We want a small two-jaw parallel gripper, driven by compressed air, for collaborative robots in assembly cells. Customers pick clips, pins and stampings up to 0.7 kg, from thin sheet to 10 mm wide, with people standing beside the arm and hard stops at 1 g. Each jaw travels 6 mm and presses with 60 N at 6 bar. The two jaw forces added together must stay below 140 N even at 7 bar. Supply varies from 4 to 7 bar; prove it at 8. If air or power goes, the part stays gripped.

It bolts to an ISO 9409-1-50-4-M6 wrist. The arm offers one 4 mm air tube and one five-pin M12 A-coded socket, facing down, 57 mm off the wrist axis: IO-Link class B, 24 V, 2 W for us. We need jaw position reported and a status light seen from all round. Keep the body within 80 mm diameter, 150 mm from wrist to fingertip and 750 g, with nothing further than 75 mm from the axis. It reaches between fixtures, so the lowest 60 mm must be under 42 mm wide in one direction. Fingertips get shoved with 125 N sideways and 200 N along the axis. The housing gets knocks of 150 N, or 100 N from below beside the fingers. Dry indoor work, IP40, 20 cycles a minute over two shifts, no regreasing. Operators change pads and fingers at the cell with hand keys.

Plan on 600 a year. We have turning, milling, grinding, sheet metal and printing in house, and regular suppliers for castings, stampings, plastics and rubber moulding, heat treatment, plating, springs, extrusions and circuit boards.

---

**What the grip has to hold**

A 0.7 kg part braked at 1 g while hanging needs 0.7 × 19.6 = 13.7 N of friction. At a pad friction of 0.3, the two jaw forces must add up to 46 N. The 60 N per jaw gives a factor above two; the hard case is holding with no air. A 125 N shove at the fingertip, 32 mm below the jaws, puts 4 N m on that jaw's finger face.

**One piston, one wedge, two jaws**

Two opposed cylinders lying across the body would work. With about 20 N lost in each guide, each needs 80 / 0.6 = 133 mm², a 13 mm bore. But they need two sets of seals, two springs and a pinion to keep the jaws in step.

I choose one upright piston with a wedge hook. A slanted rib on each side of the wedge runs in a slot in one jaw, so the jaws cannot lose step. The ribs lean 36.9 degrees from the axis: 8 mm of piston gives 6 mm of jaw.

The bore is 16 mm and the rod 5 mm. Closing at 6 bar, the ring area gives 181 mm² × 0.6 = 109 N. The spring adds 36 N shut and 51 N open; seals take about 8 N. That leaves 137 to 152 N. With a ramp friction of 0.1, half of it divided by tan(36.9 + 5.7) gives 75 to 83 N per jaw. Guide friction brings this to an estimated 53 N shut and 62 N open. A 12 mm bore leaves only 84 N net when shut, or 46 N per jaw before guide losses, so it is too small.

**Jaws side by side**

In-line jaws in a 30 mm guide would each be 15 mm long and keep only 9 mm engaged when open. I put two jaws, 6.9 mm wide and 36 mm long, side by side. Each fills the whole 30 mm at every opening. The wedge holds an open jaw 34.5 mm above the shove, so the guide takes 4.3 N m: about 4300 / 20 = 215 N at each end, against about 720 N in line. Shut, with the wedge 8 mm higher, it is about 265 N.

The jaws hook over ribs in the slot walls. A 200 N axial pull on one jaw spreads over about 1.37 × 29 mm, or 5 MPa. Jaws and wedge are case-hardened 16MnCr5, ground after hardening. The core body is 7075, hard anodised in slot and bore. The slot is milled 13.87 mm wide, which leaves about 0.045 mm of play after coating.

The ribs push in opposite directions and twist the wedge. Two wings, 18 mm from tip to tip, take that couple at about 83 × 7 / 18 = 32 N each.

If only one jaw meets something solid, the whole piston force goes through one rib. At 7 bar that is 170 / tan 42.6° = 185 N sideways. At the rod's 2.3 mm undercut it gives 185 × 2.3 / 1.19, about 360 MPa. The pull acts 3.5 mm beside the rod, which bends it at right angles to that with 170 × 3.5 / 1.19 = 500 MPa, and adds 170 / 4.15 = 41 MPa. Together that is about 650 MPa. Heat-treated 42CrMo4 yields near 900 MPa, but tightening, the notch and repeated blocks aren't in this sum. They must be worked out before release, and the rod's stud made thicker if they use up the rest; a bronze guide supports the rod above.

**Keeping hold without air**

A spring round the rod closes the jaws. It has 1.4 mm wire, 7.5 active coils and 45 mm free length, and works between 26.6 and 18.6 mm. At 4 bar the crown gives 80 N for opening, against 59 N of spring and drag.

The spring alone closes only lightly. On a part already gripped, friction in the ramps resists opening; even without it, forcing the pads apart takes 36 / tan 36.9° = 48 N. That carries 14.4 N against 13.7 N.

**One tube, one lead**

Valves on the arm would need two air lines to the gripper, and there is one. Two 3/2 valves therefore sit on opposite faces of an aluminium carrier, which is also the manifold. They are closed at rest and vent both sides of the piston when power is cut.

Fed with 7 bar, the two jaws could pass 140 N together. A small relieving regulator for 4 mm tube, rated for 10 bar, therefore comes with each gripper and goes into the air feed at the foot of the arm. It is set to 6 bar at most and locked.

The lead leaves through a side outlet at 57 mm from the axis, straight under the arm's socket. The outlet is an open trough, so the lead goes in finished, plug and all. An air block fills the trough, carries the M5 push-in fitting and clamps the lead's jacket. The same two M3 screws hold everything to the carrier.

Five cores run through a slot in the carrier to the control board. Logic and valve supplies stay separate. Two Hall sensors read a ring magnet on the piston through the core wall, so no wire moves with the jaws. An annular board lights a diffusing ring round the body.

**Getting on and off the wrist**

The 50 mm bolt circle with 11 mm counterbores needs 61 mm, so flange and carrier are 64.4 mm across and the covers 70 mm. Bolting through the whole gripper would bury the M6 heads, so a separate flange goes on first. It uses two of the four threads; a screw on the outlet side would break into the flat there.

The gripper slides onto a 20 mm spigot. Two M4 cone-point screws press into a steel cross pin whose seats lie 0.2 mm high, which draws the faces together. A fingertip shove needs 125 × 124 / 29.4, about 530 N of pull. At 1 N m each screw presses with roughly 1.2 kN, and more than half of that becomes pull.

**Fingers that come off at the cell**

The 7075 fingers each hang on two M3 screws with centring sleeves. A sideways shove across the jaw loads each screw with 4000 / 3.06 / 2, about 650 N. Keys reach the screws from the fingertip. One TPU pad covers one key hole and is held by a single M3 × 8 screw. When that screw is free, its head stands 2.7 mm into the 12 mm gap, which leaves room for a stub key of 8 mm reach.

Only air holds the jaws open, and they could shut on a hand at the pads. Each gripper therefore comes with a milled aluminium bar, 12.5 mm wide, 10 mm high and 80 mm long. With air on, it slides in from the side between the fingers, just above the pads, where the gap is 13 mm; the 12 mm between the pads is too narrow for it. Then air and power go off and the pads are changed. On the bar the pads stand 11.5 mm apart, which still leaves the key 8.8 mm.

The bar can't hold the jaws once a finger is off. For new fingers the pads come off first, then the bar comes out with air on, and with air off the spring shuts the jaws. The fingers are changed like that, and the bar goes back in for the pads. Shut without pads, the fingers stand only 2 × (0.5 − 0.6 × 0.75) = 0.1 mm apart, so the second one may need easing in.

**Covers for 600 a year**

Shell, sleeve and end inserts are moulded in PC-ABS and the light ring in diffusing PC. All release with a straight pull. The sleeve's two radial holes are drilled in a jig, which saves two slides in the tool. The shell is scooped on two sides to 37 mm. Apart from the coiled spring, the metal parts are turned or milled, since their fits need machining anyway.

**Order of assembly and service**

- Fit lamp board, silencer, valves, control board and posts to the carrier.
- Press the rod guide into the core. Slide in both jaws, fingers and pads already on, with the wedge between them, then screw in the rod before spring, piston, cover and circlip.
- Bolt the core to the carrier, add the outlet with lead and air block, and plug in the wires.
- Slide on the sleeve with its ring, then end inserts and shell.
- Fit the flange to the wrist, push the gripper on and tighten the radial screws.

Two screws release the shell for access to boards and valves.

**Check against the brief**

- 6 mm per jaw, parts to 10 mm: met; the pads open 12 mm. The piston has 0.6 mm spare, so thin sheet is still pressed.
- 60 N per jaw at 6 bar: missed at the shut end, 53 N estimated. Drier grease would lower it further, and so would a regulator set below 6 bar. A bore wide enough for 60 N there could pass 140 N at the open end, so we ask the buyer: will 53 N do on thin parts?
- 0.7 kg: met on paper at 4 bar, with 78 × 0.3 = 23 N, for a part gripped at its centre of mass; parts held off centre are to be tested.
- Grip without air or power: missed with the plain fingers; a 5% margin at 0.7 kg is too thin to rely on, and oily parts need shaped fingers or less load. For a factor of two, dry parts above 14.4 / (2 × 19.6) = 0.37 kg also need fingers that carry them from below, which takes room under the part. They must be made to its width, as the 12 mm opening leaves a ledge only 1 mm a side to pass a 10 mm part.
- 140 N at 7 bar: to be tested, and only with the regulator. Without it, 125 × 170 / 152 = 140 N leaves no margin, and contact at the pad's upper edge may reach 150 N. At 6 bar it turns the 150 N into 150 × 152 / 170 = 134 N, but slicker grease or 0.37 bar of drift could use up the 6 N left, so it is set by the measured jaw force before that is declared.
- 8 bar proof: to be tested.
- Diameter 70 mm of 80, length 136 mm of 150: met. Furthest point 64.4 mm of 75, at the plug nut: met.
- Lowest 60 mm: 37 mm across the flats, under 42 mm, met.
- 750 g: 680 g estimated, to be weighed.
- 24 V, 2 W: to be tested; 1.44 W of logic and light plus 0.35 W for one valve makes 1.8 W, but both valves at once would pass 2 W, so the controller's program keeps one off while the other is on.
- Wrist, 4 mm tube and M12 socket: met, by their standard sizes.
- Position and light: provided; accuracy and visibility to be tested.
- 200 N along the axis and 125 N sideways: to be tested. Screws and guide rails carry them on paper one at a time: 650 N against about 2.9 kN for an M3 screw of class 8.8, and under 30 MPa on rails of 7075, which yields at about 480 MPa. Both together, a shove across the jaw's narrow width and the torque of the radial screws are still open, and the model isn't released until they are calculated.
- Knocks: to be tested.
- IP40: gaps estimated at 0.7 mm or less, to be probed.
- 20 cycles a minute over two shifts without regreasing: to be tested. The spring's fatigue factor is only about 1.25, and the jaw has a 1.0 mm web between its slanted slot and guide groove. The web's fatigue stress has to be calculated first; if it is too high, the groove and the rail in it must be shallower.
- Pad and finger change: met for the hand keys; the work with the bar is to be tried. Air is on only while the bar goes in or out, and the hand then stays on its outer end. The two finger screws are undone in turn, as their heads have only 1 mm of room in the slot.

**What comes next**

The model that follows has the plain fingers and no carrying ones yet, and leaves out the loose bar and regulator. All five steps hold up its release.

1. Try the pad change and the finger change with the bar.
2. Design the carrying fingers and test them at 0.7 kg, vented.
3. Measure the jaws behind the regulator and lock its setting.
4. Get the buyer's answer on thin parts.
5. Calculate the rod's stud, the jaw's web and the loads still open in the check against the brief.

design.py (build123d, millimetres) builds the pieces and their assembly, and ends with product, the parts list, where each made piece names the folder of its shop programs. Its other words: bodies: what moves as one, the first standing still; joins: how the copies of a body hold; joints: a tree, each at 0 in the pose drawn; stops: copies that meet at the end of a range; loops: pins that close a linkage; springs: their two ends; cables: drawn only; order: each copy with the way it comes from, and how far; show: about six seconds of the product at work; stands: false if it is held, hung or bolted down; mounted: what a wall, door or bench holds; along: threaded on before the wire is fixed; hosted: borne by the machine named in part_of; part_of: the larger machine; carries: the load of its use; yearly: how many are made in a year; spec: the ratings, loads, sizes and flows of such a product; drives: what moves each axis; tools: tool points with their payload. Part 1 of 2:

FILE: design.py
"""Pneumatic two-jaw parallel gripper for collaborative robots: wedge-hook core, built-in valves, IO-Link, light ring."""
from functools import cache
from math import atan, cos, degrees, hypot, radians, sin, tan

from build123d import *


# ---- Heights above the fingertips
SHELL_Z = 31
JAW_Z = 33  # where the fingers meet the jaws
CARRIER_Z = 88  # top of the core
RING_Z = 101
SLEEVE_Z = 104
FLANGE_Z = 125
ROBOT_Z = 136

# ---- Motion
STROKE = 6  # each jaw; drawn open
PISTON_STROKE = 8  # until the pads meet
OVERTRAVEL = 0.6  # left to the piston then, to take up play and press the pads
RAMP = degrees(atan(STROKE / PISTON_STROKE))  # lean of the wedge's ribs from z

# ---- Shell, light ring and sleeve
R = 35
WALL = 2
SHELL_H, SHELL_DRAFT = RING_Z - SHELL_Z, 0.75
FLAT = 18.5  # from the axis to each flat
SHOULDER, SCOOP_R, EDGE_R = 43.5, 7, 4.5
NOTCH_W, NOTCH_H, NOTCH_R, NOTCH_EDGE = 17, 12.5, 2, 0.8
POST_Y, SHELL_HOLE_D = 22.4, 6.2
BOSS_D, BOSS_H = 10, 52
END_CORNER_R, END_RUN_OUT = 5, 0.1
RING_H = SLEEVE_Z - RING_Z
RING_BORE, RING_LIP, RING_PLAY = 62.4, 2.6, 0.3
FOAM_W, FOAM_T, FOAM_ARC = 3, 2, 306  # under the carrier's rim; the ring's lip squeezes it by 30%
SLEEVE_H, SLEEVE_DRAFT = ROBOT_Z - SLEEVE_Z - 0.2, 1
SLEEVE_PLAY = 0.3  # round the outlet and the radial screws
LOCK_Z, LOCK_ANGLES, LOCK_HOLE = 117.6, (-35, 145), 4 + 2 * SLEEVE_PLAY  # radial screws
DRAFT = 1

# ---- Outlet, lead and air fitting
OUTLET_W, OUTLET_END, OUTLET_R, OUTLET_TOP_R = 25, -61.5, 3, 1.5
OUTLET_Z, OUTLET_TOP = 122.3, 13.5  # axis of its round underside, and its top above that
OUTLET_X, OUTLET_GAP = -29.6, 0.1  # flat on the carrier; the air block seats on it, the outlet stays clear
OUTLET_FACE = OUTLET_X - OUTLET_GAP
OUTLET_L = OUTLET_FACE - OUTLET_END
TROUGH_W, TROUGH_END = 20, -55.2  # the outlet is open above and toward the carrier
BLOCK_L, BLOCK_FOOT, BLOCK_PLAY = OUTLET_X - TROUGH_END, 117, 0.1  # the air block fills the trough but for a way under it
LEAD_X, LEAD_D, PLUG_Z = -57, 5, 168
FITTING_X, FITTING_D, FITTING_H, COLLAR_H = -46.5, 8, 13.5, 3
FITTING_Z, FITTING_THREAD = 127, 4
AIR_Z, AIR_D = 120.5, 2
WIRE_Z, ELBOW_Z, ELBOW_D = 114.4, 115.4, 6  # the cores, and the room in which they bend
OUTLET_SCREW_Y, OUTLET_SINK = 6.6, 3.3
GRIP_W, GRIP_L, JACKET_END = 4.8, 19, 120.5  # groove in which the air block squeezes the lead's jacket; it opens at full width into the room of the cores
BITE_Z, BITE = (126, 131), 0.5  # cross grooves in the block, into which the jacket swells

# ---- End insert
INSERT_R, INSERT_EDGE = 31.8, 4
INSERT_W = 18.4  # its walls pass the jaws and lie behind the edges of the notch
INSERT_FOOT, INSERT_H, INSERT_WALL = 0.6, 15.7, 1.6  # above the jaw face
INSERT_RIM, INSERT_TAB, INSERT_BRACE = 22, 26, 13
INSERT_SCREW_Y, INSERT_SCREW_Z = 4.5, 18.2

# ---- Finger and pad, from the gripping face and the tip
FINGER_L, FINGER_W, FINGER_BACK = 19, 15, 0.5
TIP_R, OUTER_R, INNER_R = 2.4, 1.5, 1
PAD_T, PAD_H, TOE_T, PAD_R, PAD_PLAY = 7, 20, 8.5, 1.5, 0.1
VEE_W, VEE_DEPTH = 1.4, 0.7
PAD_SCREW_Z, PAD_SINK_D, PAD_SINK = 13.4, 6.2, 2.4
PAD_SCREW_L = 8  # comes out between the open pads, with a stub key of 8 reach; then both finger screws lie free
FINGER_SCREWS = (3.5, 11.5)
HEAD_SLOT_Z, HEAD_SLOT_H, HEAD_SLOT_END, HEAD_SLOT_FLOOR = 22, 4, 15.6, -0.4
HEAD_SEAT_R = 1.2  # upper corner of the slot's end, as no cutter reaches a flat seat for the outer head behind a full round
KEY_HOLE, KEYHOLE_W = 3.1, 3.2
FINGER_RELIEF = 0.3  # where it passes over the other jaw
BUSH_D, BUSH_IN_JAW, BUSH_IN_FINGER = 5, 1.2, 2.7  # centring sleeves

# ---- Flange. Robot face: ISO 9409-1-50-4-M6
DISC_D = 64.4  # flange and carrier
FLANGE_T = ROBOT_Z - FLANGE_Z
BOLT_CIRCLE, PIN_D, PIN_ANGLE = 50, 6, -45
PIN_PROUD = 5.5
PIN_L, PIN_UNREAMED, PIN_PUNCH = 14, 0.5, 4  # the pin stands on the floor of its hole, over a hole for a punch
PILOT_D, PILOT_H = 31.48, 3  # 31.5 h7
BOLT_SINK = 7  # leaves 6 of thread in the wrist
SPIGOT_D, SPIGOT_L, SPIGOT_PLAY = 20, 13, 0.04
CROSS_D, CROSS_L, CROSS_SEAT, CROSS_PRESS = 6, 19, 4, 0.03  # steel pin through the spigot, with a 90 degree seat for each cone point
LOCK_PULL = 0.2  # the seats lie so much above the screws, which draw the flange down
LOCK_L, LOCK_TIP = 25, 1
LOCK_BORE, LOCK_THREAD = 4.2, 10  # the radial holes are tapped behind a clearance bore
CLOCK_X, CLOCK_D, CLOCK_PROUD, CLOCK_SLOT = 20, 4, 4, 5  # dowel in the carrier, and its radial slot in the flange

# ---- Carrier with manifold, from the top of the core
CARRIER_H, DISC_Z = FLANGE_Z - CARRIER_Z, 20
COLUMN_X, COLUMN_Y, COLUMN_R = 34, 24, 3
PORT_SUPPLY, PORT_EXHAUST, PORT_WORK = 11, 7, 3  # valve ports 1, 3 and 2
PORT_D, RISER_D = 1.6, 2.5
SUPPLY_X, SUPPLY_D, BALL_D, BALL_SEAT = -13.5, 2.8, 3, 2.97  # the ball is pressed into a reamed seat
SEAT_D, SEAT_DEPTH = 5, 0.8  # for O-rings 3 x 1
SILENCER_X = 6
CORE_SINK = 8
WIRE_DROP, WIRE_SLOT_W, WIRE_SLOT_H = (-20.5, -8), 7, 8.5
POST_L, POST_STUD, POST_AF = 25, 6, 5.5
VALVE_W, VALVE_T, COIL_T, VALVE_BODY, VALVE_COIL = 10, 9, 11, 14, 14
VALVE_SCREWS = ((3.3, 4), (-3.3, -4))  # across and up from port 3
GASKET_W, GASKET_L, GASKET_T, GASKET_SEAT = 4, 12, 0.8, 0.65

# ---- Core body, from the jaw face
CORE_X, CORE_Y, CORE_H, CORE_FOOT, CORE_R = 30, 23, CARRIER_Z - JAW_Z, 0.3, 1
SLOT_W, SLOT_H, SLOT_LEAD = 13.87, 13.6, 0.4  # as milled, with room for the hard anodising
RAIL_Z, RAIL_H, RAIL_PROUD = 7.1, 3.5, 1.4
BORE, BORE_FLOOR, BORE_TOP = 16, 16.2, 48
GUIDE_SEAT, GUIDE_SEAL_D, GUIDE_SEAL_H = 8, 10.4, 0.75  # for the rod guide and its O-ring 8 x 1
COVER_D, COVER_TOP = 18, 51.6  # the cover's seal passes the wider mouth and its groove without touching
MOUTH_D, CLIP_Z, CLIP_D, CLIP_SLOT = 19, 52.4, 20, 1.1  # DIN 472 19 x 1
SEAL_LEAD, BORE_LEAD, COVER_LEAD = 30, 0.8, 0.5  # angle and lengths of the lead-ins for piston seal and cover seal
PORT_X, CORE_PORT_D = 12.3, 2.7
WINDOW_D, WINDOW_OFF = 12, 5.8  # crescent cuts into the two air passages; no seal passes them
WINDOWS = ((-1, 29.5), (1, BORE_TOP))  # side and height: shutting air under the piston, opening air above the bore's lead-in
CORE_SCREWS, CORE_PINS = ((12, 8.5), (-12, -8.5)), ((9, -9), (-9, 9))
CORE_PIN_D, CORE_PIN_IN, DOWEL_L = 2.5, 4, 10
SENSOR_Y, SENSOR_Z, SENSOR_DEPTH = -6.2, 36, 3

# ---- Jaws and wedge
JAW_NOSE, JAW_TAIL = CORE_X / 2, CORE_X / 2 + STROKE  # each jaw fills the whole guide at every opening
JAW_W, JAW_GAP, JAW_PLAY = 6.9, 0.02, 0.04
JAW_H, JAW_Y = SLOT_H - JAW_PLAY, -(JAW_W + JAW_GAP) / 2
GROOVE_DEPTH, GROOVE_PLAY = 1.5, 0.03
WEDGE_X, WEDGE_Y, WEDGE_H, WEDGE_Z = 5, 5.3, 4.6, 2.5
WING_X, WING_GAP, WING_ROOT = 9, 0.4, 0.76  # a wing toward each jaw's tail takes the couple of the two ribs
RIB_W, RIB_PROUD, RIB_PLAY, RIB_ROOM = 3.2, 1.65, 0.06, 0.1
CHANNEL_BACK, CHANNEL_AHEAD, CHEEK_PLAY = 8.8, 3.6, 0.03  # the wedge's way in a jaw, square from the middle of the slanted slot

# ---- Rod guide, rod, piston, spring and cover
GUIDE_D, GUIDE_H, GUIDE_FLANGE_D, GUIDE_FLANGE_T = 12, 7.8, 15.5, 0.8  # above the floor of the bore
GUIDE_SPIGOT, GUIDE_PRESS, GUIDE_LEAD = BORE_FLOOR - SLOT_H - 0.1, 0.03, 0.4
ROD_D, ROD_PLAY, GLAND_D, GLAND_H, GLAND_LIP = 5, 0.07, 7.4, 2, 1.4  # the play before the rod is chromed and its guide pressed in
ROD_Z = WEDGE_Z + WEDGE_H / 2
ROD_L, STUD_L, UNDERCUT_D, UNDERCUT_W = BORE_FLOOR + GUIDE_H - ROD_Z, WEDGE_H, 2.3, 1.1
HEAD_AF, HEAD_D, HEAD_H, ROD_PILOT = 8, 9, 4, 1.8  # hexagon by which the rod is screwed into the wedge
PISTON_Z = ROD_Z + ROD_L + HEAD_H
PISTON_PLAY, CROWN_H, HUB_D, HUB_H, NECK_D, NECK_H = 0.1, 4, 12.2, 7.6, 7.9, 3.2  # the neck carries the magnet
PISTON_GROOVE_D, PISTON_GROOVE_W, PISTON_SINK, ROD_SEAT = 13.5, 2, 3.2, 2
MAGNET_D, MAGNET_BORE, MAGNET_H = 12, 8, 3
SPRING_Z = BORE_FLOOR + GUIDE_FLANGE_T
SPRING_L = PISTON_Z + HUB_H - SPRING_Z
SPRING_D, SPRING_WIRE, SPRING_COILS, SPRING_FREE = 15.3, 1.4, 7.5, 45  # 36 N shut, 51 N open; 530 to 760 MPa
COVER_Z = BORE_TOP + CLIP_SLOT
COVER_T, COVER_BAND, COVER_PLAY, COVER_GROOVE_D, COVER_GROOVE_W = CLIP_Z - COVER_Z, COVER_TOP - COVER_Z, 0.05, 16.4, 1.3
STOP_D, STOP_H = 9, COVER_Z - (PISTON_Z + HUB_H + CROWN_H + PISTON_STROKE + OVERTRAVEL)  # met only with the pads off

# ---- Boards
CONTROL_T, LED_T, SPACER_H, BOARD_HOLE = 1.6, 1, 3, 2.7
CONTROL_L, CONTROL_W, CONTROL_Z, BOARD_R = 43, 28, 87.3, 1
CONTROL_HOLES = ((7, 10.5), (-7, 3.2))
CONTROL_Y = -COLUMN_Y / 2 - SPACER_H
SOCKET_X, SOCKET_L, SOCKET_H, PLUG_OUT = 20.75, 4.25, 2.95, 1.8  # JST SH, side entry
SOCKETS = {"lead": (5, -1, 5), "shut": (2, -1, -7.7), "lamp": (6, 1, 8.3), "sensor": (4, 1, -0.7), "open": (2, 1, -7.7)}  # ways, side, height
LED_OD, LED_ROOM, LED_POST_HOLE = 60.6, 0.5, 6.8  # it lies round the valve column
LED_HOLES = ((10.5, 16.3), (-10.5, 16.3), (-10.5, -16.3), (10.5, -16.3))
LED_NOTCH, LED_NOTCH_W, LED_NOTCH_L, LED_NOTCH_R = (-17, -7.8), 7, 7.6, 1.5  # passes the lead's plug
LED_TAIL, LED_TAIL_PITCH = (20, -8.3), 1.27
LED_Z = CARRIER_Z + DISC_Z - SPACER_H
STRIP_L, STRIP_W, STRIP_T, STRIP_R, STRIP_PLAY = 22, 5, 0.8, 1.7, 0.1  # sensor board
STRIP_PADS, STRIP_PITCH = 7, 1.5
WIRE_D, WIRE_BEND = 0.8, 2.6

# ---- Holes
PITCH = {1.6: 0.35, 2.5: 0.45, 3: 0.5, 4: 0.7, 5: 0.8, 6: 1}
CLEAR = {1.6: 1.8, 2.5: 2.9, 3: 3.4, 4: 4.5, 6: 6.6}
SINK = {3: 6, 4: 7.5, 6: 11}
LEAD_IN = 0.3
PRESS, SLIP = 0.02, 0.02  # a dowel's hole is reamed so far under or over its size
TAP_DEPTH = {"finger": 5.8, "pad": 5.3, "rod": 6.4, "insert": 5.1, "core": 7.1, "post": 7, "board": 4.7, "valve": 3.6, "outlet": 7.9, "M5": 5.2}

UP, DOWN = (Align.CENTER, Align.CENTER, Align.MIN), (Align.CENTER, Align.CENTER, Align.MAX)
SIDES = (1, -1)


def slope(angle):
    return tan(radians(angle))


def polar(radius, angle):
    return radius * cos(radians(angle)), radius * sin(radians(angle))


def facing(at, normal):
    """The mouth of a hole, or the seat of a screw, on a face with this outward normal."""
    return Location(Plane(at, z_dir=normal))


def pilot(size):
    return round(size - PITCH[size], 2)


def pilot_depth(size, depth):
    return round(depth + 1.6 * PITCH[size], 2)


def flat_hole(d, depth):
    Cylinder(d / 2, depth, align=DOWN, mode=Mode.SUBTRACT)


def drilled(d, depth):
    """A blind hole with the point of a 118 degree drill."""
    flat_hole(d, depth)
    with Locations((0, 0, -depth)):
        Cone(0, d / 2, d / 2 / slope(59), align=DOWN, mode=Mode.SUBTRACT)


def lead_in(d, size=LEAD_IN):
    Cone(d / 2, d / 2 + size, size, align=DOWN, mode=Mode.SUBTRACT)


def seal_lead_in(d, length):
    Cone(d / 2, d / 2 + length * slope(SEAL_LEAD), length, align=DOWN, mode=Mode.SUBTRACT)


def tapped(size, depth):
    drilled(pilot(size), pilot_depth(size, depth))
    flat_hole(size, depth)


def dowel_hole(d, depth):
    drilled(round(d - 0.2, 1), depth + 0.6)
    flat_hole(d, depth)
    lead_in(d)


def turned(*outline):
    """Revolves an outline of (radius, z) about z."""
    with BuildSketch(Plane.XZ) as half:
        Polygon(*outline, align=None)
    revolve(half.sketch, Axis.Z)


# ======== Covers


@cache
def shell_skin(inset=0, past=0):
    """The shell's outer body, or with an inset the room inside it."""
    lean, shoulder = slope(SHELL_DRAFT), SHOULDER + inset
    with BuildPart() as skin:
        with Locations((0, 0, inset)):
            Cone(R - inset - (SHELL_H - inset) * lean, R - inset + past * lean, SHELL_H - inset + past, align=UP)
        with BuildSketch(Plane.YZ) as scoops:
            Polygon((FLAT - inset - (shoulder + 1) * lean, -1), (2 * R, -1), (2 * R, shoulder), (FLAT - inset, shoulder), align=None)
            fillet(scoops.vertices().group_by(Axis.Y)[-1].sort_by(Axis.X)[0], SCOOP_R + inset)
            mirror(about=Plane.YZ)
        extrude(amount=2 * R, both=True, mode=Mode.SUBTRACT)
        round_side = [e for f in skin.faces().filter_by(GeomType.CONE) for e in f.edges()]
        scoop_rims = [e for e in round_side if e.center().Z < shoulder + 1 and abs(e.center().Y) > FLAT / 2]
        fillet([*scoop_rims, *skin.faces().sort_by(Axis.Z)[0].edges()], EDGE_R - inset)
    return skin.part


@cache
def shell_outside():
    """The skin with the slot for the fingers and the two screw wells."""
    foot = NOTCH_W / 2 + (NOTCH_H + 1) * slope(DRAFT)
    with BuildPart() as outside:
        add(shell_skin())
        with BuildSketch(Plane.YZ) as notch:
            Polygon((-foot, -1), (foot, -1), (NOTCH_W / 2, NOTCH_H), (-NOTCH_W / 2, NOTCH_H), align=None)
            fillet(notch.vertices().group_by(Axis.Y)[-1], NOTCH_R)
        extrude(amount=2 * R, both=True, mode=Mode.SUBTRACT)
        fillet([e for e in outside.edges() if abs(e.center().Y) < foot and e.center().Z < NOTCH_H + 0.1 and (abs(e.center().X) > R / 2 or e.center().Z < 0.1)], NOTCH_EDGE)
        with GridLocations(0, 2 * POST_Y, 1, 2), Locations((0, 0, BOSS_H - WALL)):
            Cone(SHELL_HOLE_D / 2 + 0.1, SHELL_HOLE_D / 2 - 0.1, 15, align=DOWN, mode=Mode.SUBTRACT)
            Cylinder(CLEAR[3] / 2, WALL, align=UP, mode=Mode.SUBTRACT)
    return outside.part


@cache
def shell_room():
    inset = WALL - END_RUN_OUT
    with BuildPart() as room:
        with Locations((0, 0, inset)):
            Cone(R - inset - (SHELL_H - inset) * slope(SHELL_DRAFT), R, SHELL_H, align=UP)
        fillet(room.faces().sort_by(Axis.Z)[0].edges(), END_CORNER_R)
        add(shell_skin(WALL, 1), mode=Mode.INTERSECT)
        with GridLocations(0, 2 * POST_Y, 1, 2), Locations((0, 0, BOSS_H)):
            Cone(BOSS_D / 2 + 0.2, BOSS_D / 2 - 0.1, 18, align=DOWN, mode=Mode.SUBTRACT)  # screw bosses
    return room.part


def make_shell():
    with BuildPart() as shell:
        add(shell_outside())
        add(shell_room(), mode=Mode.SUBTRACT)
    return shell.part


def make_light_ring():
    inner, lip, lean = RING_BORE / 2, R - WALL - RING_PLAY, (RING_H + 2 * RING_LIP) * slope(DRAFT)
    with BuildPart() as ring:
        turned((inner, -RING_LIP), (lip - LEAD_IN, -RING_LIP), (lip, LEAD_IN - RING_LIP), (lip, 0), (R, 0), (R, RING_H), (lip, RING_H),
               (lip, RING_H + RING_LIP - LEAD_IN), (lip - LEAD_IN, RING_H + RING_LIP), (inner - lean, RING_H + RING_LIP))
    return ring.part


def sleeve_outside():
    half, axis = OUTLET_W / 2 + SLEEVE_PLAY, OUTLET_Z - SLEEVE_Z
    mouth = half + (SLEEVE_H + 1 - axis) * slope(DRAFT)
    with BuildPart() as outside:
        Cone(R, R - SLEEVE_H * slope(SLEEVE_DRAFT), SLEEVE_H, align=UP)
        fillet(outside.faces().sort_by(Axis.Z)[-1].edges(), 0.4)
        with BuildSketch(Plane.YZ.offset(-R / 2)):  # notch for the outlet
            Polygon((-half, axis), (half, axis), (mouth, SLEEVE_H + 1), (-mouth, SLEEVE_H + 1), align=None)
            with Locations((0, axis)):
                Circle(half)
        extrude(amount=-R, mode=Mode.SUBTRACT)
    return outside.part


def sleeve_room():
    with BuildPart() as room:
        Cone(R - WALL, R - WALL - SLEEVE_H * slope(SLEEVE_DRAFT), SLEEVE_H, align=UP)
    return room.part


def make_sleeve():
    with BuildPart() as sleeve:
        add(sleeve_outside())
        add(sleeve_room(), mode=Mode.SUBTRACT)
        with Locations(*[facing((*polar(R, a), LOCK_Z - SLEEVE_Z), (*polar(1, a), 0)) for a in LOCK_ANGLES]):
            flat_hole(LOCK_HOLE, 2 * WALL)
    return sleeve.part


def insert_cap(inset):
    """The cap's outer body, or with an inset the room inside it. x from the gripper's axis, z from the jaw face."""
    foot, r = INSERT_FOOT + inset, INSERT_R - inset
    with BuildPart() as cap:
        with BuildSketch(Plane.XZ) as half:
            Polygon((0, foot - INSERT_RIM * slope(DRAFT)), (r, foot + (r - INSERT_RIM) * slope(DRAFT)), (r, 2 * INSERT_H), (0, 2 * INSERT_H), align=None)
            fillet(half.vertices().group_by(Axis.X)[-1].sort_by(Axis.Y)[0], INSERT_EDGE - inset)
        revolve(axis=Axis.Z)
        with BuildSketch(Plane.YZ.offset(CORE_X / 2)):
            Rectangle(INSERT_W - 2 * inset, 2 * (INSERT_H - inset))
        extrude(amount=R - CORE_X / 2, taper=DRAFT, mode=Mode.INTERSECT)
    return cap.part


def insert_outside():
    face, toe = CORE_X / 2 + INSERT_WALL, CORE_X / 2 + INSERT_BRACE
    with BuildPart() as outside:
        with BuildSketch(Plane.YZ.offset(CORE_X / 2)), Locations((0, INSERT_TAB)):  # screw tab with a gusset on each side
            Rectangle(INSERT_W, INSERT_TAB - INSERT_H + 1, align=(Align.CENTER, Align.MAX))
        extrude(amount=INSERT_BRACE, taper=DRAFT)
        with BuildSketch(Plane.YZ.offset(toe)):
            Rectangle(INSERT_W - 2 * INSERT_WALL + 2 * (toe - face) * slope(DRAFT), 3 * INSERT_TAB)
        extrude(amount=face - toe, taper=DRAFT, mode=Mode.SUBTRACT)
        with BuildSketch(Plane.XZ):
            Polygon((face + 3, INSERT_TAB + 1), (toe, INSERT_H - 0.5), (toe, INSERT_TAB + 1), align=None)
        extrude(amount=INSERT_W, both=True, mode=Mode.SUBTRACT)
        add(insert_cap(0))
        with Locations(*[facing((face, s * INSERT_SCREW_Y, INSERT_SCREW_Z), (1, 0, 0)) for s in SIDES]):
            flat_hole(CLEAR[2.5], INSERT_WALL)
    return outside.part


def insert_room():
    with BuildPart() as room:
        add(insert_cap(INSERT_WALL))
        with BuildSketch(Plane.YZ.offset(CORE_X / 2)):  # the floor is open for the end of the jaw
            Rectangle(INSERT_W - 2 * INSERT_WALL, INSERT_H / 2)
        extrude(amount=INSERT_RIM - CORE_X / 2, taper=DRAFT)
    return room.part


def make_end_insert():
    with BuildPart() as insert:
        add(insert_outside())
        add(insert_room(), mode=Mode.SUBTRACT)
    return insert.part


def outlet_section(width, top):
    """Square above and round below, about the outlet's axis."""
    with BuildSketch(Plane.YZ) as section:
        Circle(width / 2)
        Rectangle(width, top, align=(Align.CENTER, Align.MIN))
    return section.sketch


def make_outlet():
    """A trough that takes the finished lead from its open side. Origin on the face toward the carrier, on the axis of the round underside."""
    lead, wall = LEAD_X - OUTLET_FACE, TROUGH_END - OUTLET_FACE
    with BuildPart() as outlet:
        extrude(outlet_section(OUTLET_W, OUTLET_TOP), -OUTLET_L, dir=(1, 0, 0))
        fillet(outlet.faces().sort_by(Axis.X)[0].edges().sort_by(Axis.Z)[:-1], OUTLET_R)
        fillet(outlet.faces().sort_by(Axis.Z)[-1].edges().sort_by(Axis.X)[:-1], OUTLET_TOP_R)
        extrude(outlet_section(TROUGH_W, OUTLET_TOP), wall, dir=(1, 0, 0), mode=Mode.SUBTRACT)
        with Locations(*[facing((-OUTLET_L, s * OUTLET_SCREW_Y, AIR_Z - OUTLET_Z), (-1, 0, 0)) for s in SIDES]):
            flat_hole(CLEAR[3], OUTLET_L + wall)
            flat_hole(SINK[3], OUTLET_SINK)
        with BuildSketch(Plane.XY.offset(OUTLET_TOP)) as groove:
            SlotCenterPoint((wall, 0), (lead, 0), GRIP_W)
        extrude(amount=-GRIP_L, mode=Mode.SUBTRACT)
        extrude(groove.sketch.moved(Pos(0, 0, -LEAD_IN)), 2 * LEAD_IN, taper=-45, mode=Mode.SUBTRACT)
        with Locations(facing((wall, 0, ELBOW_Z - OUTLET_Z), (1, 0, 0))):
            flat_hole(ELBOW_D, wall - lead + GRIP_W / 2)
    return outlet.part


def make_air_block():
    """Leads the air from the fitting to the carrier; its far end is the clamp for the lead. Origin as the outlet's."""
    air, fitting = AIR_Z - OUTLET_Z, FITTING_X - OUTLET_X
    with BuildPart() as block:
        extrude(outlet_section(TROUGH_W - BLOCK_PLAY, OUTLET_TOP), -BLOCK_L, dir=(1, 0, 0))
        split(bisect_by=Plane.XY.offset(BLOCK_FOOT - OUTLET_Z))
        chamfer(block.faces().sort_by(Axis.X)[0].edges(), LEAD_IN)
        with BuildSketch(Plane.XZ), Locations(*[(-BLOCK_L, z - OUTLET_Z) for z in BITE_Z]):
            RegularPolygon(BITE, 4)
        extrude(amount=TROUGH_W, both=True, mode=Mode.SUBTRACT)
        with Locations(*[facing((0, s * OUTLET_SCREW_Y, air), (1, 0, 0)) for s in SIDES]):
            flat_hole(CLEAR[3], BLOCK_L)
        with Locations((fitting, 0, OUTLET_TOP)):
            flat_hole(FITTING_D + 0.4, OUTLET_Z + OUTLET_TOP - FITTING_Z)
        with Locations((fitting, 0, FITTING_Z - OUTLET_Z)):  # M5 air port
            drilled(pilot(5), FITTING_Z - AIR_Z + 0.7)
            flat_hole(5, TAP_DEPTH["M5"])
        with Locations(facing((0, 0, air), (1, 0, 0))):
            flat_hole(AIR_D, -fitting)
            flat_hole(SEAT_D, SEAT_DEPTH)
    return block.part


# ======== Fingers


def make_finger():
    with BuildPart() as finger:
        with BuildSketch(Plane.YZ.offset(FINGER_BACK)) as section:
            Rectangle(FINGER_W, JAW_Z, align=(Align.CENTER, Align.MIN))
            fillet(section.vertices().group_by(Axis.Y)[0], TIP_R)
        extrude(amount=FINGER_L - FINGER_BACK)
        fillet(finger.faces().sort_by(Axis.X)[-1].edges().sort_by(Axis.Z)[:-1], OUTER_R)
        with BuildSketch(Plane.XZ):  # seat of the pad
            Rectangle(PAD_T, PAD_H, align=Align.MIN)
            Rectangle(TOE_T, TIP_R, align=Align.MIN)
        extrude(amount=FINGER_W, both=True, mode=Mode.SUBTRACT)
        fillet(finger.faces().sort_by(Axis.X)[0].edges().filter_by(Axis.Z), INNER_R)
        with BuildSketch(Plane.XZ.offset(-HEAD_SLOT_FLOOR)) as slot:  # the screws slide in from the side
            with Locations((0, HEAD_SLOT_Z)):
                Rectangle(HEAD_SLOT_END, HEAD_SLOT_H, align=Align.MIN)
            for corner, radius in ((0, HEAD_SLOT_H / 2), (-1, HEAD_SEAT_R)):
                fillet(slot.vertices().group_by(Axis.X)[-1].sort_by(Axis.Y)[corner], radius)
        extrude(amount=FINGER_W, mode=Mode.SUBTRACT)
        with Locations(*[(x, JAW_Y, JAW_Z) for x in FINGER_SCREWS]):
            flat_hole(KEY_HOLE, JAW_Z)
            flat_hole(KEYHOLE_W, JAW_Z - HEAD_SLOT_Z - 1)
            Box(KEYHOLE_W, FINGER_W, JAW_Z - HEAD_SLOT_Z - 1, align=(Align.CENTER, Align.MAX, Align.MAX), mode=Mode.SUBTRACT)
            flat_hole(BUSH_D, BUSH_IN_FINGER + 0.1)
            lead_in(BUSH_D)
        with Locations((0, HEAD_SLOT_FLOOR, JAW_Z)):
            Box(FINGER_L, FINGER_W, FINGER_RELIEF, align=(Align.MIN, Align.MIN, Align.MAX), mode=Mode.SUBTRACT)
        with Locations(facing((PAD_T, 0, PAD_SCREW_Z), (-1, 0, 0))):
            tapped(3, TAP_DEPTH["pad"])
    return finger.part


def make_pad():
    with BuildPart() as pad:
        with BuildSketch(Plane.YZ.offset(PAD_T)) as back:
            Rectangle(FINGER_W, PAD_H - PAD_PLAY, align=(Align.CENTER, Align.MIN))
            fillet(back.vertices().group_by(Axis.Y)[0], TIP_R)
        extrude(amount=-PAD_T, taper=DRAFT)
        fillet(pad.faces().sort_by(Axis.X)[0].edges().sort_by(Axis.Z)[:-1], PAD_R)
        with BuildSketch(Plane.YZ.offset(PAD_T)) as toe:
            Rectangle(FINGER_W, PAD_H, align=(Align.CENTER, Align.MIN))
            fillet(toe.vertices().group_by(Axis.Y)[0], TIP_R)
            Rectangle(2 * FINGER_W, 2 * (TIP_R - PAD_PLAY), mode=Mode.INTERSECT)
        extrude(amount=TOE_T - PAD_T)
        with BuildSketch():  # vee for thin round work
            Polygon((0, -VEE_W / 2), (VEE_DEPTH, 0), (0, VEE_W / 2), align=None)
        extrude(amount=PAD_H, mode=Mode.SUBTRACT)
        with Locations(facing((0, 0, PAD_SCREW_Z), (-1, 0, 0))):
            Cone(PAD_SINK_D / 2 - 0.1, PAD_SINK_D / 2, PAD_SINK, align=DOWN, mode=Mode.SUBTRACT)
            Cone(CLEAR[3] / 2 - 0.1, CLEAR[3] / 2 + 0.05, PAD_T, align=DOWN, mode=Mode.SUBTRACT)
    return pad.part


# ======== Flange and carrier


def outlet_flat(height):
    with Locations((OUTLET_X, 0, 0)):
        Box(R, DISC_D, height, align=(Align.MAX, Align.CENTER, Align.MIN), mode=Mode.SUBTRACT)


def make_flange():
    r, spigot, top = DISC_D / 2, (SPIGOT_D - SPIGOT_PLAY) / 2, FLANGE_T + PILOT_H
    with BuildPart() as flange:
        turned((0, -SPIGOT_L), (spigot - 0.6, -SPIGOT_L), (spigot, 0.6 - SPIGOT_L), (spigot, 0), (r - 0.5, 0), (r, 0.5), (r, FLANGE_T - 0.5), (r - 0.5, FLANGE_T),
               (PILOT_D / 2, FLANGE_T), (PILOT_D / 2, top - 0.6), (PILOT_D / 2 - 0.6, top), (0, top))
        with Locations(facing((*polar(SPIGOT_D / 2, LOCK_ANGLES[0]), LOCK_Z + LOCK_PULL - FLANGE_Z), (*polar(1, LOCK_ANGLES[0]), 0))):
            flat_hole(CROSS_D, SPIGOT_D)
        with Locations((0.2, 0, 0)):
            outlet_flat(FLANGE_T)
        with Locations(*[facing((0, s * BOLT_CIRCLE / 2, 0), (0, 0, -1)) for s in SIDES]):
            flat_hole(CLEAR[6], FLANGE_T)
            flat_hole(SINK[6], BOLT_SINK)
        with PolarLocations(BOLT_CIRCLE / 2, 4, PIN_ANGLE), Locations((0, 0, FLANGE_T)):  # four places for the pin
            flat_hole(PIN_PUNCH, FLANGE_T)
            flat_hole(PIN_D - 0.2, PIN_L - PIN_PROUD)
            flat_hole(PIN_D - PRESS, PIN_L - PIN_PROUD - PIN_UNREAMED)
            lead_in(PIN_D - PRESS)
        with BuildSketch(), Locations((CLOCK_X, 0)):
            SlotOverall(CLOCK_SLOT, CLOCK_D + 2 * SLIP)
        extrude(amount=CLOCK_PROUD + 0.5, mode=Mode.SUBTRACT)
    return flange.part


def make_cross_pin():
    r, end, seat = (CROSS_D + CROSS_PRESS) / 2, CROSS_L / 2, CROSS_SEAT / 2
    with BuildPart() as pin:
        turned((0, 0), (r, 0), (r, end - LEAD_IN), (r - LEAD_IN, end), (seat, end), (0, end - seat))
        mirror(about=Plane.XY)
    return pin.part


RISER_H, SUPPLY_DEPTH = PORT_WORK + 0.6, CARRIER_H - PORT_SUPPLY
WIRE_SLOT = ((OUTLET_X + 0.6, 0), WIRE_DROP)


def make_carrier():
    air = AIR_Z - CARRIER_Z
    with BuildPart() as carrier:
        with Locations((0, 0, DISC_Z)):
            Cylinder(DISC_D / 2, CARRIER_H - DISC_Z, align=UP)
        chamfer(carrier.edges().filter_by(GeomType.CIRCLE), 0.5)
        outlet_flat(CARRIER_H)
        with BuildSketch():
            RectangleRounded(COLUMN_X, COLUMN_Y, COLUMN_R)
        extrude(amount=DISC_Z)
        with BuildSketch(Plane.XY.offset(DISC_Z)):  # way for the lead's cores
            SlotArc(Edge.make_line(*WIRE_SLOT), WIRE_SLOT_W)
        extrude(amount=WIRE_SLOT_H, mode=Mode.SUBTRACT)

        with Locations((0, 0, CARRIER_H)):  # from above
            flat_hole(SPIGOT_D, SPIGOT_L + 0.5)
            lead_in(SPIGOT_D, 0.6)
            with Locations(*CORE_SCREWS):
                flat_hole(CLEAR[4], CARRIER_H)
                flat_hole(SINK[4], CORE_SINK)
            with Locations((CLOCK_X, 0)):
                dowel_hole(CLOCK_D - PRESS, DOWEL_L - CLOCK_PROUD + 1)
            with Locations((SUPPLY_X, 0)):
                drilled(SUPPLY_D, SUPPLY_DEPTH)
                flat_hole(BALL_SEAT, BALL_D)
                lead_in(BALL_SEAT)

        with Locations(*[facing((s * PORT_X, 0, 0), (0, 0, -1)) for s in SIDES]):  # from below
            drilled(RISER_D, RISER_H)
            flat_hole(SEAT_D, SEAT_DEPTH)
        with Locations(*[facing((*p, 0), (0, 0, -1)) for p in CORE_PINS]):
            dowel_hole(CORE_PIN_D - PRESS, DOWEL_L - CORE_PIN_IN + 1)
        with Locations(*[facing((0, s * POST_Y, DISC_Z), (0, 0, -1)) for s in SIDES]):
            tapped(3, TAP_DEPTH["post"])
        with Locations(*[facing((*p, DISC_Z), (0, 0, -1)) for p in LED_HOLES]):
            tapped(2.5, TAP_DEPTH["board"])

        for s in SIDES:  # the two valve faces
            with Locations(*[facing((s * COLUMN_X / 2, 0, z), (s, 0, 0)) for z in (PORT_SUPPLY, PORT_EXHAUST)]):
                flat_hole(AIR_D, COLUMN_X / 2)
            with Locations(facing((s * COLUMN_X / 2, 0, PORT_WORK), (s, 0, 0))):
                flat_hole(PORT_D, COLUMN_X / 2 - PORT_X)
            with Locations(*[facing((s * COLUMN_X / 2, s * y, PORT_EXHAUST + z), (s, 0, 0)) for y, z in VALVE_SCREWS]):
                tapped(1.6, TAP_DEPTH["valve"])
        with Locations(facing((SILENCER_X, COLUMN_Y / 2, PORT_EXHAUST), (0, 1, 0))):
            tapped(5, TAP_DEPTH["M5"])
            drilled(AIR_D, COLUMN_Y / 2)
        with Locations(*[facing((x, -COLUMN_Y / 2, CONTROL_Z - CARRIER_Z + z), (0, -1, 0)) for x, z in CONTROL_HOLES]):
            tapped(2.5, TAP_DEPTH["board"])

        with Locations(facing((OUTLET_X, 0, air), (-1, 0, 0))):  # the outlet's face
            flat_hole(AIR_D, SUPPLY_X - OUTLET_X)
        with Locations(*[facing((OUTLET_X, s * OUTLET_SCREW_Y, air), (-1, 0, 0)) for s in SIDES]):
            tapped(3, TAP_DEPTH["outlet"])
        with Locations(*[facing((*polar(DISC_D / 2, a), LOCK_Z - CARRIER_Z), (*polar(1, a), 0)) for a in LOCK_ANGLES]):
            flat_hole(4, DISC_D / 2)
            drilled(LOCK_BORE, (DISC_D - SPIGOT_D) / 2 - LOCK_THREAD)
    return carrier.part


# ======== Core


def make_core_body():
    with BuildPart() as body:
        with BuildSketch(Plane.XY.offset(CORE_FOOT)):
            RectangleRounded(CORE_X, CORE_Y, CORE_R)
        extrude(amount=CORE_H - CORE_FOOT)
        with BuildSketch(Plane.YZ):  # guide slot, with a rail on each wall
            Rectangle(SLOT_W, SLOT_H, align=(Align.CENTER, Align.MIN))
            with Locations(*[(s * SLOT_W / 2, RAIL_Z) for s in SIDES]):
                Rectangle(2 * RAIL_PROUD, RAIL_H, align=(Align.CENTER, Align.MIN), mode=Mode.SUBTRACT)
        extrude(amount=CORE_X, both=True, mode=Mode.SUBTRACT)
        ends = body.faces().filter_by(Plane.YZ).edges()
        chamfer([e for e in ends if abs(e.center().Y) < SLOT_W / 2 + 0.1 and e.center().Z < SLOT_H + 0.1], SLOT_LEAD)

        with Locations((0, 0, CORE_H)):  # cylinder
            flat_hole(MOUTH_D, CORE_H - COVER_TOP)
            lead_in(MOUTH_D, 0.4)
            flat_hole(COVER_D, CORE_H - BORE_TOP)
            flat_hole(BORE, CORE_H - BORE_FLOOR)
            flat_hole(GUIDE_SEAL_D, CORE_H - BORE_FLOOR + GUIDE_SEAL_H)
            flat_hole(GUIDE_SEAT, CORE_H - SLOT_H)
            with Locations(*CORE_SCREWS):
                tapped(4, TAP_DEPTH["core"])
            with Locations(*CORE_PINS):
                dowel_hole(CORE_PIN_D + SLIP, CORE_PIN_IN + 1)
        with Locations((0, 0, COVER_TOP)):
            seal_lead_in(COVER_D, COVER_LEAD)
        with Locations((0, 0, BORE_TOP)):
            seal_lead_in(BORE, BORE_LEAD)
        with Locations((0, 0, CLIP_Z)):
            Cylinder(CLIP_D / 2, CLIP_SLOT, align=UP, mode=Mode.SUBTRACT)
        for side, z in WINDOWS:
            with Locations((side * PORT_X, 0, CORE_H)):
                drilled(CORE_PORT_D, CORE_H - z)
            with Locations((side * WINDOW_OFF, 0, z)):
                Cylinder(WINDOW_D / 2, CLIP_SLOT, align=UP, mode=Mode.SUBTRACT)

        with BuildSketch(Plane.YZ.offset(CORE_X / 2)), Locations((SENSOR_Y, SENSOR_Z)):
            RectangleRounded(STRIP_W + 2 * STRIP_PLAY, STRIP_L + 2 * STRIP_PLAY, STRIP_R + STRIP_PLAY)
        extrude(amount=-SENSOR_DEPTH, mode=Mode.SUBTRACT)
        with Locations(*[facing((s * CORE_X / 2, t * INSERT_SCREW_Y, INSERT_SCREW_Z), (s, 0, 0)) for s in SIDES for t in SIDES]):
            tapped(2.5, TAP_DEPTH["insert"])
    return body.part


def make_base_jaw():
    """The right jaw; x = 0 is the face of its pad, y = 0 the gripper's middle plane, z = 0 its finger face."""
    ramp = Location((-STROKE, WEDGE_Z), -RAMP)
    with BuildPart() as jaw:
        with Locations((-JAW_TAIL, JAW_Y, 0)):
            Box(JAW_TAIL + JAW_NOSE, JAW_W, JAW_H, align=(Align.MIN, Align.CENTER, Align.MIN))
        chamfer(jaw.faces().filter_by(Plane.YZ).edges(), SLOT_LEAD)
        with Locations((0, JAW_Y - JAW_W / 2, RAIL_Z + RAIL_H / 2)):
            Box(2 * JAW_TAIL, 2 * GROOVE_DEPTH, RAIL_H + 2 * GROOVE_PLAY, mode=Mode.SUBTRACT)
        with BuildSketch(Plane.XZ), Locations(ramp), Locations((-CHANNEL_BACK, 0)):  # channel; the wedge's cheek runs on its floor
            Rectangle(CHANNEL_BACK + CHANNEL_AHEAD, 4 * JAW_H, align=(Align.MIN, Align.CENTER))
        extrude(amount=WEDGE_Y / 2 + CHEEK_PLAY, mode=Mode.SUBTRACT)
        with BuildSketch(Plane.XZ), Locations(ramp):  # slanted slot for the wedge's rib
            Rectangle(RIB_W + RIB_PLAY, 4 * JAW_H)
        extrude(amount=WEDGE_Y / 2 + RIB_PROUD + RIB_ROOM, mode=Mode.SUBTRACT)
        with Locations(*[facing((x, JAW_Y, 0), (0, 0, -1)) for x in FINGER_SCREWS]):
            tapped(3, TAP_DEPTH["finger"])
            flat_hole(BUSH_D, BUSH_IN_JAW)
            lead_in(BUSH_D)
    return jaw.part


def rib_outline(side):
    """The rib for the right jaw (1) or the left one (-1), as (x, z). They lean opposite ways, and end short of the wedge's corner."""
    half, top, end = RIB_W / 2 / cos(radians(RAMP)), WEDGE_H / 2, WEDGE_X / 2 - LEAD_IN
    lean = top * slope(RAMP)
    return [(side * x, z) for x, z in ((-half - lean, -top), (half - lean, -top), (end, (end - half) / slope(RAMP)), (end, top), (lean - half, top))]


def make_wedge_hook():
    half = [(-WING_X, -WING_GAP), (-WING_X, -WEDGE_Y / 2), (WEDGE_X / 2, -WEDGE_Y / 2), (WEDGE_X / 2, WING_GAP)]
    with BuildPart() as wedge:
        with BuildSketch() as plan:
            Polygon(*half, *[(-x, -y) for x, y in half], align=None)
            fillet([v for v in plan.vertices() if abs(v.Y) < WEDGE_Y / 4 and abs(v.X) < WING_X / 2], WING_ROOT)
            chamfer([v for v in plan.vertices() if abs(v.Y) > WEDGE_Y / 3], LEAD_IN)
        extrude(amount=WEDGE_H / 2, both=True)
        for side in SIDES:
            with BuildSketch(Plane.XZ.offset(side * WEDGE_Y / 2)):
                Polygon(*rib_outline(side), align=None)
            extrude(amount=RIB_PROUD, dir=(0, -side, 0))
        for crest in (0, -1):
            chamfer(wedge.faces().sort_by(Axis.Y)[crest].edges(), LEAD_IN)
        Cylinder(3 / 2, WEDGE_H, mode=Mode.SUBTRACT)  # M3
    return wedge.part


def make_rod_guide():
    """Bearing for the rod, gland of its seal, seat of the spring and stop for the open jaws. Origin on the floor of the bore."""
    bore, spigot, flange, boss, gland = ROD_D / 2, (GUIDE_SEAT + GUIDE_PRESS) / 2, GUIDE_FLANGE_D / 2, GUIDE_D / 2, GUIDE_H - GLAND_LIP
    with BuildPart() as guide:
        turned((bore, -GUIDE_SPIGOT), (spigot - LEAD_IN, -GUIDE_SPIGOT), (spigot, LEAD_IN - GUIDE_SPIGOT), (spigot, 0), (flange, 0), (flange, GUIDE_FLANGE_T),
               (boss, GUIDE_FLANGE_T), (boss, GUIDE_H - LEAD_IN), (boss - LEAD_IN, GUIDE_H), (bore + GUIDE_LEAD, GUIDE_H), (bore, GUIDE_H - GUIDE_LEAD))
        with Locations((0, 0, gland)):
            flat_hole(GLAND_D, GLAND_H)
    return guide.part


def make_piston_rod():
    r, head, top = (ROD_D - ROD_PLAY) / 2, ROD_L + HEAD_H, ROD_L + HEAD_H + ROD_PILOT
    with BuildPart() as rod:
        turned((0, -STUD_L), (1.15, -STUD_L), (1.5, 0.35 - STUD_L), (1.5, -UNDERCUT_W), (UNDERCUT_D / 2, -UNDERCUT_W), (UNDERCUT_D / 2, 0), (r - LEAD_IN, 0), (r, 0.8),
               (r, ROD_L), (HEAD_D / 2, ROD_L), (HEAD_D / 2, head), (r, head), (r, top - LEAD_IN), (r - LEAD_IN, top), (0, top))
        hexagon(HEAD_AF, -STUD_L, top + STUD_L, Mode.INTERSECT)
        with Locations((0, 0, top)):
            tapped(3, TAP_DEPTH["rod"])
    return rod.part


def make_piston():
    r, top, land = (BORE - PISTON_PLAY) / 2, HUB_H + CROWN_H, (CROWN_H - PISTON_GROOVE_W) / 2
    with BuildPart() as piston:
        turned((0, 0), (NECK_D / 2 - LEAD_IN, 0), (NECK_D / 2, LEAD_IN), (NECK_D / 2, NECK_H), (HUB_D / 2 - LEAD_IN, NECK_H), (HUB_D / 2, NECK_H + LEAD_IN), (HUB_D / 2, HUB_H),
               (r - LEAD_IN, HUB_H), (r, HUB_H + LEAD_IN), (r, HUB_H + land),
               (PISTON_GROOVE_D / 2, HUB_H + land), (PISTON_GROOVE_D / 2, top - land), (r, top - land), (r, top - LEAD_IN), (r - LEAD_IN, top), (0, top))
        with Locations((0, 0, top)):
            flat_hole(CLEAR[3], top)
            flat_hole(SINK[3], PISTON_SINK)
        with Locations(facing((0, 0, 0), (0, 0, -1))):
            flat_hole(ROD_D, ROD_SEAT)
            lead_in(ROD_D)
    return piston.part


def make_cylinder_cover():
    """Its rim lies between the step of the mouth and the circlip."""
    r, rim, land = (COVER_D - COVER_PLAY) / 2, (MOUTH_D - COVER_PLAY) / 2, (COVER_BAND - COVER_GROOVE_W) / 2
    with BuildPart() as cover:
        turned((0, -STOP_H), (STOP_D / 2, -STOP_H), (STOP_D / 2, 0), (r - LEAD_IN, 0), (r, LEAD_IN), (r, land), (COVER_GROOVE_D / 2, land),
               (COVER_GROOVE_D / 2, COVER_BAND - land), (r, COVER_BAND - land), (r, COVER_BAND), (rim, COVER_BAND), (rim, COVER_T), (0, COVER_T))
    return cover.part


def make_closing_spring():
    return make_tube(SPRING_D, SPRING_D - 2 * SPRING_WIRE, SPRING_L)


# ======== Boards


def make_control_board():
    with BuildPart() as board:
        with BuildSketch():
            RectangleRounded(CONTROL_L, CONTROL_W, BOARD_R)
            with Locations(*CONTROL_HOLES):
                Circle(BOARD_HOLE / 2, mode=Mode.SUBTRACT)
        extrude(amount=CONTROL_T)
    return board.part


def make_led_board():
    """Its parts face down in the gripper, so its y is the gripper's -y."""
    with BuildPart() as board:
        with BuildSketch():
            Circle(LED_OD / 2)
            RectangleRounded(COLUMN_X + 2 * LED_ROOM, COLUMN_Y + 2 * LED_ROOM, COLUMN_R + LED_ROOM, mode=Mode.SUBTRACT)
            with GridLocations(0, 2 * POST_Y, 1, 2):
                Circle(LED_POST_HOLE / 2, mode=Mode.SUBTRACT)
            with Locations((LED_NOTCH[0], -LED_NOTCH[1])):
                RectangleRounded(LED_NOTCH_W, LED_NOTCH_L, LED_NOTCH_R, mode=Mode.SUBTRACT)
            with Locations(*[(x, -y) for x, y in LED_HOLES]):
                Circle(BOARD_HOLE / 2, mode=Mode.SUBTRACT)
        extrude(amount=LED_T)
    return board.part


def make_sensor_board():
    with BuildPart() as board:
        with BuildSketch():
            RectangleRounded(STRIP_W, STRIP_L, STRIP_R)
        extrude(amount=STRIP_T)
    return board.part


# ======== Bought parts


def make_tube(outer, inner, height):
    with BuildPart() as tube:
        Cylinder(outer / 2, height, align=UP)
        Cylinder(inner / 2, height, align=UP, mode=Mode.SUBTRACT)
    return tube.part


def hexagon(across, z, height, mode=Mode.ADD):
    with BuildSketch(Plane.XY.offset(z)) as section:
        RegularPolygon(across / 2, 6, major_radius=False)
    extrude(section.sketch, height, mode=mode)


def make_cap_screw(size, length):
    head, key = {1.6: (3, 1.5), 2.5: (4.5, 2), 3: (5.5, 2.5), 4: (7, 3), 6: (10, 5)}[size]  # ISO 4762
    tip, edge = 0.12 * size, 0.1 * size
    with BuildPart() as screw:
        turned((0, -length), (size / 2 - tip, -length), (size / 2, tip - length), (size / 2, 0), (head / 2, 0), (head / 2, size - edge), (head / 2 - edge, size), (0, size))
        hexagon(key, size, -0.55 * size, Mode.SUBTRACT)
    return screw.part


def make_pad_screw():
    with BuildPart() as screw:  # ISO 7380 M3
        with BuildSketch(Plane.XZ):
            with BuildLine():
                Polyline((1.2, 1.65), (0, 1.65), (0, -PAD_SCREW_L), (1.15, -PAD_SCREW_L), (1.5, 0.35 - PAD_SCREW_L), (1.5, 0), (2.85, 0), (2.85, 0.25))
                RadiusArc((1.2, 1.65), (2.85, 0.25), 3.2)
            make_face()
        revolve(axis=Axis.Z)
        hexagon(2, 1.65, -1.1, Mode.SUBTRACT)
    return screw.part


def make_radial_screw():
    with BuildPart() as screw:  # ISO 4027 M4, from its top face down
        turned((0, -LOCK_L), (LOCK_TIP / 2, -LOCK_L), (2, (4 - LOCK_TIP) / 2 - LOCK_L), (2, -0.3), (1.7, 0), (0, 0))
        hexagon(2, 0, -2.5, Mode.SUBTRACT)
    return screw.part


def make_centring_sleeve():
    with BuildPart() as sleeve:
        Cylinder((BUSH_D - SLIP) / 2, BUSH_IN_JAW + BUSH_IN_FINGER, align=UP)
        chamfer(sleeve.edges().filter_by(GeomType.CIRCLE), 0.2)
        Cylinder(KEYHOLE_W / 2, BUSH_IN_JAW + BUSH_IN_FINGER, align=UP, mode=Mode.SUBTRACT)
    return sleeve.part


def make_foam_strip():
    """As laid under the carrier's rim, from one side of the outlet round to the other; it hangs below z = 0."""
    with BuildPart() as strip:
        with BuildSketch(Plane.XZ.rotated((0, 0, -FOAM_ARC / 2))), Locations((DISC_D / 2, 0)):
            Rectangle(FOAM_W, FOAM_T, align=Align.MAX)
        revolve(axis=Axis.Z, revolution_arc=FOAM_ARC)
    return strip.part


def make_dowel(d, length):
    with BuildPart() as pin:
        Cylinder(d / 2, length, align=UP)
        chamfer(pin.edges().filter_by(GeomType.CIRCLE), 0.08 * d)
    return pin.part


def make_o_ring(bore, cord):
    with BuildPart() as ring:
        Torus((bore + cord) / 2, cord / 2)
    return ring.part


def make_ball():
    with BuildPart() as ball:
        Sphere(BALL_D / 2)
    return ball.part


def make_circlip():
    outer, back, lug, hole = CLIP_D / 2, 2.2, 4.1, 2
    with BuildPart() as clip:
        with BuildSketch():
            Circle(outer)
            with Locations((0, -0.2 * back)):
                Circle(outer - 0.8 * back, mode=Mode.SUBTRACT)
            with Locations(*[polar(outer - lug / 2 - 0.05, -90 + s * 35) for s in SIDES]):
                Circle(lug / 2)
                Circle(hole / 2, mode=Mode.SUBTRACT)
            Polygon((0, 0), polar(2 * outer, -110), polar(2 * outer, -70), align=None, mode=Mode.SUBTRACT)
        extrude(amount=1)
    return clip.part

def make_post():
    undercut = 1.5 * PITCH[3]
    with BuildPart() as post:
        Cylinder(0.59 * POST_AF, POST_L, align=UP)
        chamfer(post.edges().filter_by(GeomType.CIRCLE), 0.08 * POST_AF)
        with BuildSketch():
            RegularPolygon(POST_AF / 2, 6, major_radius=False, rotation=30)
        extrude(amount=POST_L, mode=Mode.INTERSECT)
        with Locations((0, 0, POST_L)):
            flat_hole(3, POST_STUD)
        Cylinder(3 / 2 - 0.65 * PITCH[3], undercut, align=DOWN)
        with Locations((0, 0, -undercut)):
            Cylinder(3 / 2, POST_STUD - undercut, align=DOWN)
        chamfer(post.edges().group_by(Axis.Z)[0], 0.6 * PITCH[3])
    return post.part


def make_valve():
    """Its port face lies on x = 0 with port 3 at the origin; the coil hangs below."""
    with BuildPart() as valve:
        Box(VALVE_T, VALVE_W, VALVE_BODY, align=(Align.MIN, Align.CENTER, Align.CENTER))
        with Locations((0, 0, -VALVE_BODY / 2)):
            Box(COIL_T, VALVE_W, VALVE_COIL, align=(Align.MIN, Align.CENTER, Align.MAX))
        fillet(valve.edges().filter_by(Axis.Z).group_by(Axis.X)[-1], 1.5)
        with BuildSketch(Plane.YZ):
            SlotOverall(GASKET_L + 0.4, GASKET_W + 0.4, rotation=90)
        extrude(amount=GASKET_SEAT, mode=Mode.SUBTRACT)
        with Locations(*[facing((0, 0, z - PORT_EXHAUST), (-1, 0, 0)) for z in (PORT_SUPPLY, PORT_EXHAUST, PORT_WORK)]):
            flat_hole(PORT_D, VALVE_T / 2)
        with Locations(*[facing((0, y, z), (-1, 0, 0)) for y, z in VALVE_SCREWS]):
            flat_hole(CLEAR[1.6], VALVE_T)
    return valve.part


def make_valve_gasket():
    with BuildPart() as gasket:
        with BuildSketch(Plane.YZ):
            SlotOverall(GASKET_L, GASKET_W, rotation=90)
            with Locations(*[(0, z - PORT_EXHAUST) for z in (PORT_SUPPLY, PORT_EXHAUST, PORT_WORK)]):
                Circle(AIR_D / 2, mode=Mode.SUBTRACT)
        extrude(amount=GASKET_T)
    return gasket.part


def make_silencer():
    with BuildPart() as silencer:
        hexagon(7, 0, 2.5)
        turned((0, -FITTING_THREAD), (2.5, -FITTING_THREAD), (2.5, 2.5), (3, 2.5), (2.3, 7), (0, 7))
        with Locations((0, 0, 5)):
            flat_hole(2.5, 5 + FITTING_THREAD)
    return silencer.part


def make_fitting_body():
    r = FITTING_D / 2
    with BuildPart() as body:
        turned((0, -FITTING_THREAD), (2.5, -FITTING_THREAD), (2.5, SEAT_DEPTH), (3.7, SEAT_DEPTH), (3.7, 0), (r, 0), (r, FITTING_H - 0.4), (r - 0.4, FITTING_H), (0, FITTING_H))
        with Locations((0, 0, FITTING_H)):
            flat_hole(5.4, 3)
            flat_hole(4, FITTING_H - 2)  # 4 mm tube
        hexagon(2.5, 2, -2 - FITTING_THREAD, Mode.SUBTRACT)
    return body.part


def make_fitting_collar():
    r = FITTING_D / 2
    with BuildPart() as collar:
        turned((2.05, -3), (2.7, -3), (2.7, 0), (3.3, 0), (3.3, 1.2), (r, 1.2), (r, COLLAR_H - 0.4), (r - 0.4, COLLAR_H), (2.4, COLLAR_H), (2.05, COLLAR_H - 0.4))
    return collar.part


def make_lead():
    """Moulded plug on its cable, from the foot of the plug. M12 x 1, A-coded, IEC 61076-2-101."""
    jacket, grip, neck, core, top = LEAD_D / 2, 6, 4.35, 5.2, 40.7
    with BuildPart() as lead:
        with BuildSketch(Plane.XZ) as half:
            Polygon((0, JACKET_END - PLUG_Z), (jacket, JACKET_END - PLUG_Z), (jacket, 0), (3.4, 0), (5.5, 2.3), (neck, 4.2), (neck, 10.2), (5.2, 14.7), (5.45, 14.7), (grip, 18.3), (grip, 24.5),
                    (core, 24.5), (core, 28.6), (5.7, 28.6), (5.7, 30), (core, 30), (core, top), (0, top), align=None)  # the bead keeps the nut on
            fillet(half.vertices().filter_by_position(Axis.Y, 2, 3), 1)
            fillet([v for v in half.vertices() if 10 < v.Y < 11 or 18 < v.Y < 19], 10)
        revolve(axis=Axis.Z)
        with BuildSketch(Plane.XY.offset(top)):  # mouth with its key
            Circle(4.1)
            with Locations(polar(4.1, 45)):
                Circle(0.8, mode=Mode.SUBTRACT)
        extrude(amount=-9, mode=Mode.SUBTRACT)
        with Locations((0, 0, top - 9)), Locations((0, 0), *[polar(2.5, a) for a in (0, 90, 180, 270)]):
            Cylinder(0.5, 6.5, align=UP)  # pins
    return lead.part


def make_lead_nut():
    bore, collar = 5.2, 7.4
    with BuildPart() as nut:
        turned((bore, 24.5), (6.6, 24.5), (6.6, 26), (collar, 26.4), (collar, 30.6), (collar - 0.4, 31), (5.6, 31), (5.6, 32), (6, 32.4), (6, 37.7), (5.5, 38.2), (bore, 38.2),
               (bore, 30), (5.7, 30), (5.7, 28.6), (bore, 28.6))
        with BuildSketch(Plane.XY.offset(26)):  # spanner flats
            Circle(collar + 1)
            RegularPolygon(13 / 2, 6, major_radius=False, rotation=15, mode=Mode.SUBTRACT)
        extrude(amount=2.4, mode=Mode.SUBTRACT)
        with BuildSketch(Plane.XY.offset(31)):  # three flats in the thread, for the quick lock
            Circle(collar)
            RegularPolygon(5.45, 3, major_radius=False, rotation=10, mode=Mode.SUBTRACT)
        extrude(amount=8, mode=Mode.SUBTRACT)
    return nut.part


def make_socket(ways):
    """Its mouth lies on x = 0 and faces +x; it stands on z = 0."""
    with BuildPart() as socket:
        Box(SOCKET_L, ways + 2, SOCKET_H, align=(Align.MAX, Align.CENTER, Align.MIN))
        with Locations((0, 0, 1.7)):  # off centre, which keys it
            Box(3.2, ways + 0.8, 1.7, align=(Align.MAX, Align.CENTER, Align.CENTER), mode=Mode.SUBTRACT)
    return socket.part


def make_plug(ways):
    with BuildPart() as plug:
        with Locations((0, 0, 1.7)):
            Box(3.2, ways + 0.85, 1.7, align=(Align.MAX, Align.CENTER, Align.CENTER))  # held by friction
            Box(PLUG_OUT, ways + 1.4, 2.6, align=(Align.MIN, Align.CENTER, Align.CENTER))
    return plug.part


# ======== Places and wiring

HALF_TURNS = (Rot(0, 0, 0), Rot(0, 0, 180))
CONTROL_PLACE = Pos(0, CONTROL_Y, CONTROL_Z) * Rot(90, 0, 0)
SOCKET_PLACE = {name: CONTROL_PLACE * Pos(side * SOCKET_X, up, CONTROL_T) * Rot(0, 0, 90 - 90 * side) for name, (_, side, up) in SOCKETS.items()}
VALVE_PLACES = [turn * Pos(COLUMN_X / 2, 0, CARRIER_Z + PORT_EXHAUST) for turn in HALF_TURNS]
CONTROL_SEATS = [CONTROL_PLACE * Pos(*p) for p in CONTROL_HOLES]
LED_SEATS = [facing((*p, LED_Z), (0, 0, -1)) for p in LED_HOLES]
LOCK_TOP = (CROSS_L - CROSS_SEAT + LOCK_TIP) / 2 + LOCK_PULL + LOCK_L  # the cone point lies on the lower side of its seat
CROWN_Z = JAW_Z + PISTON_Z + HUB_H
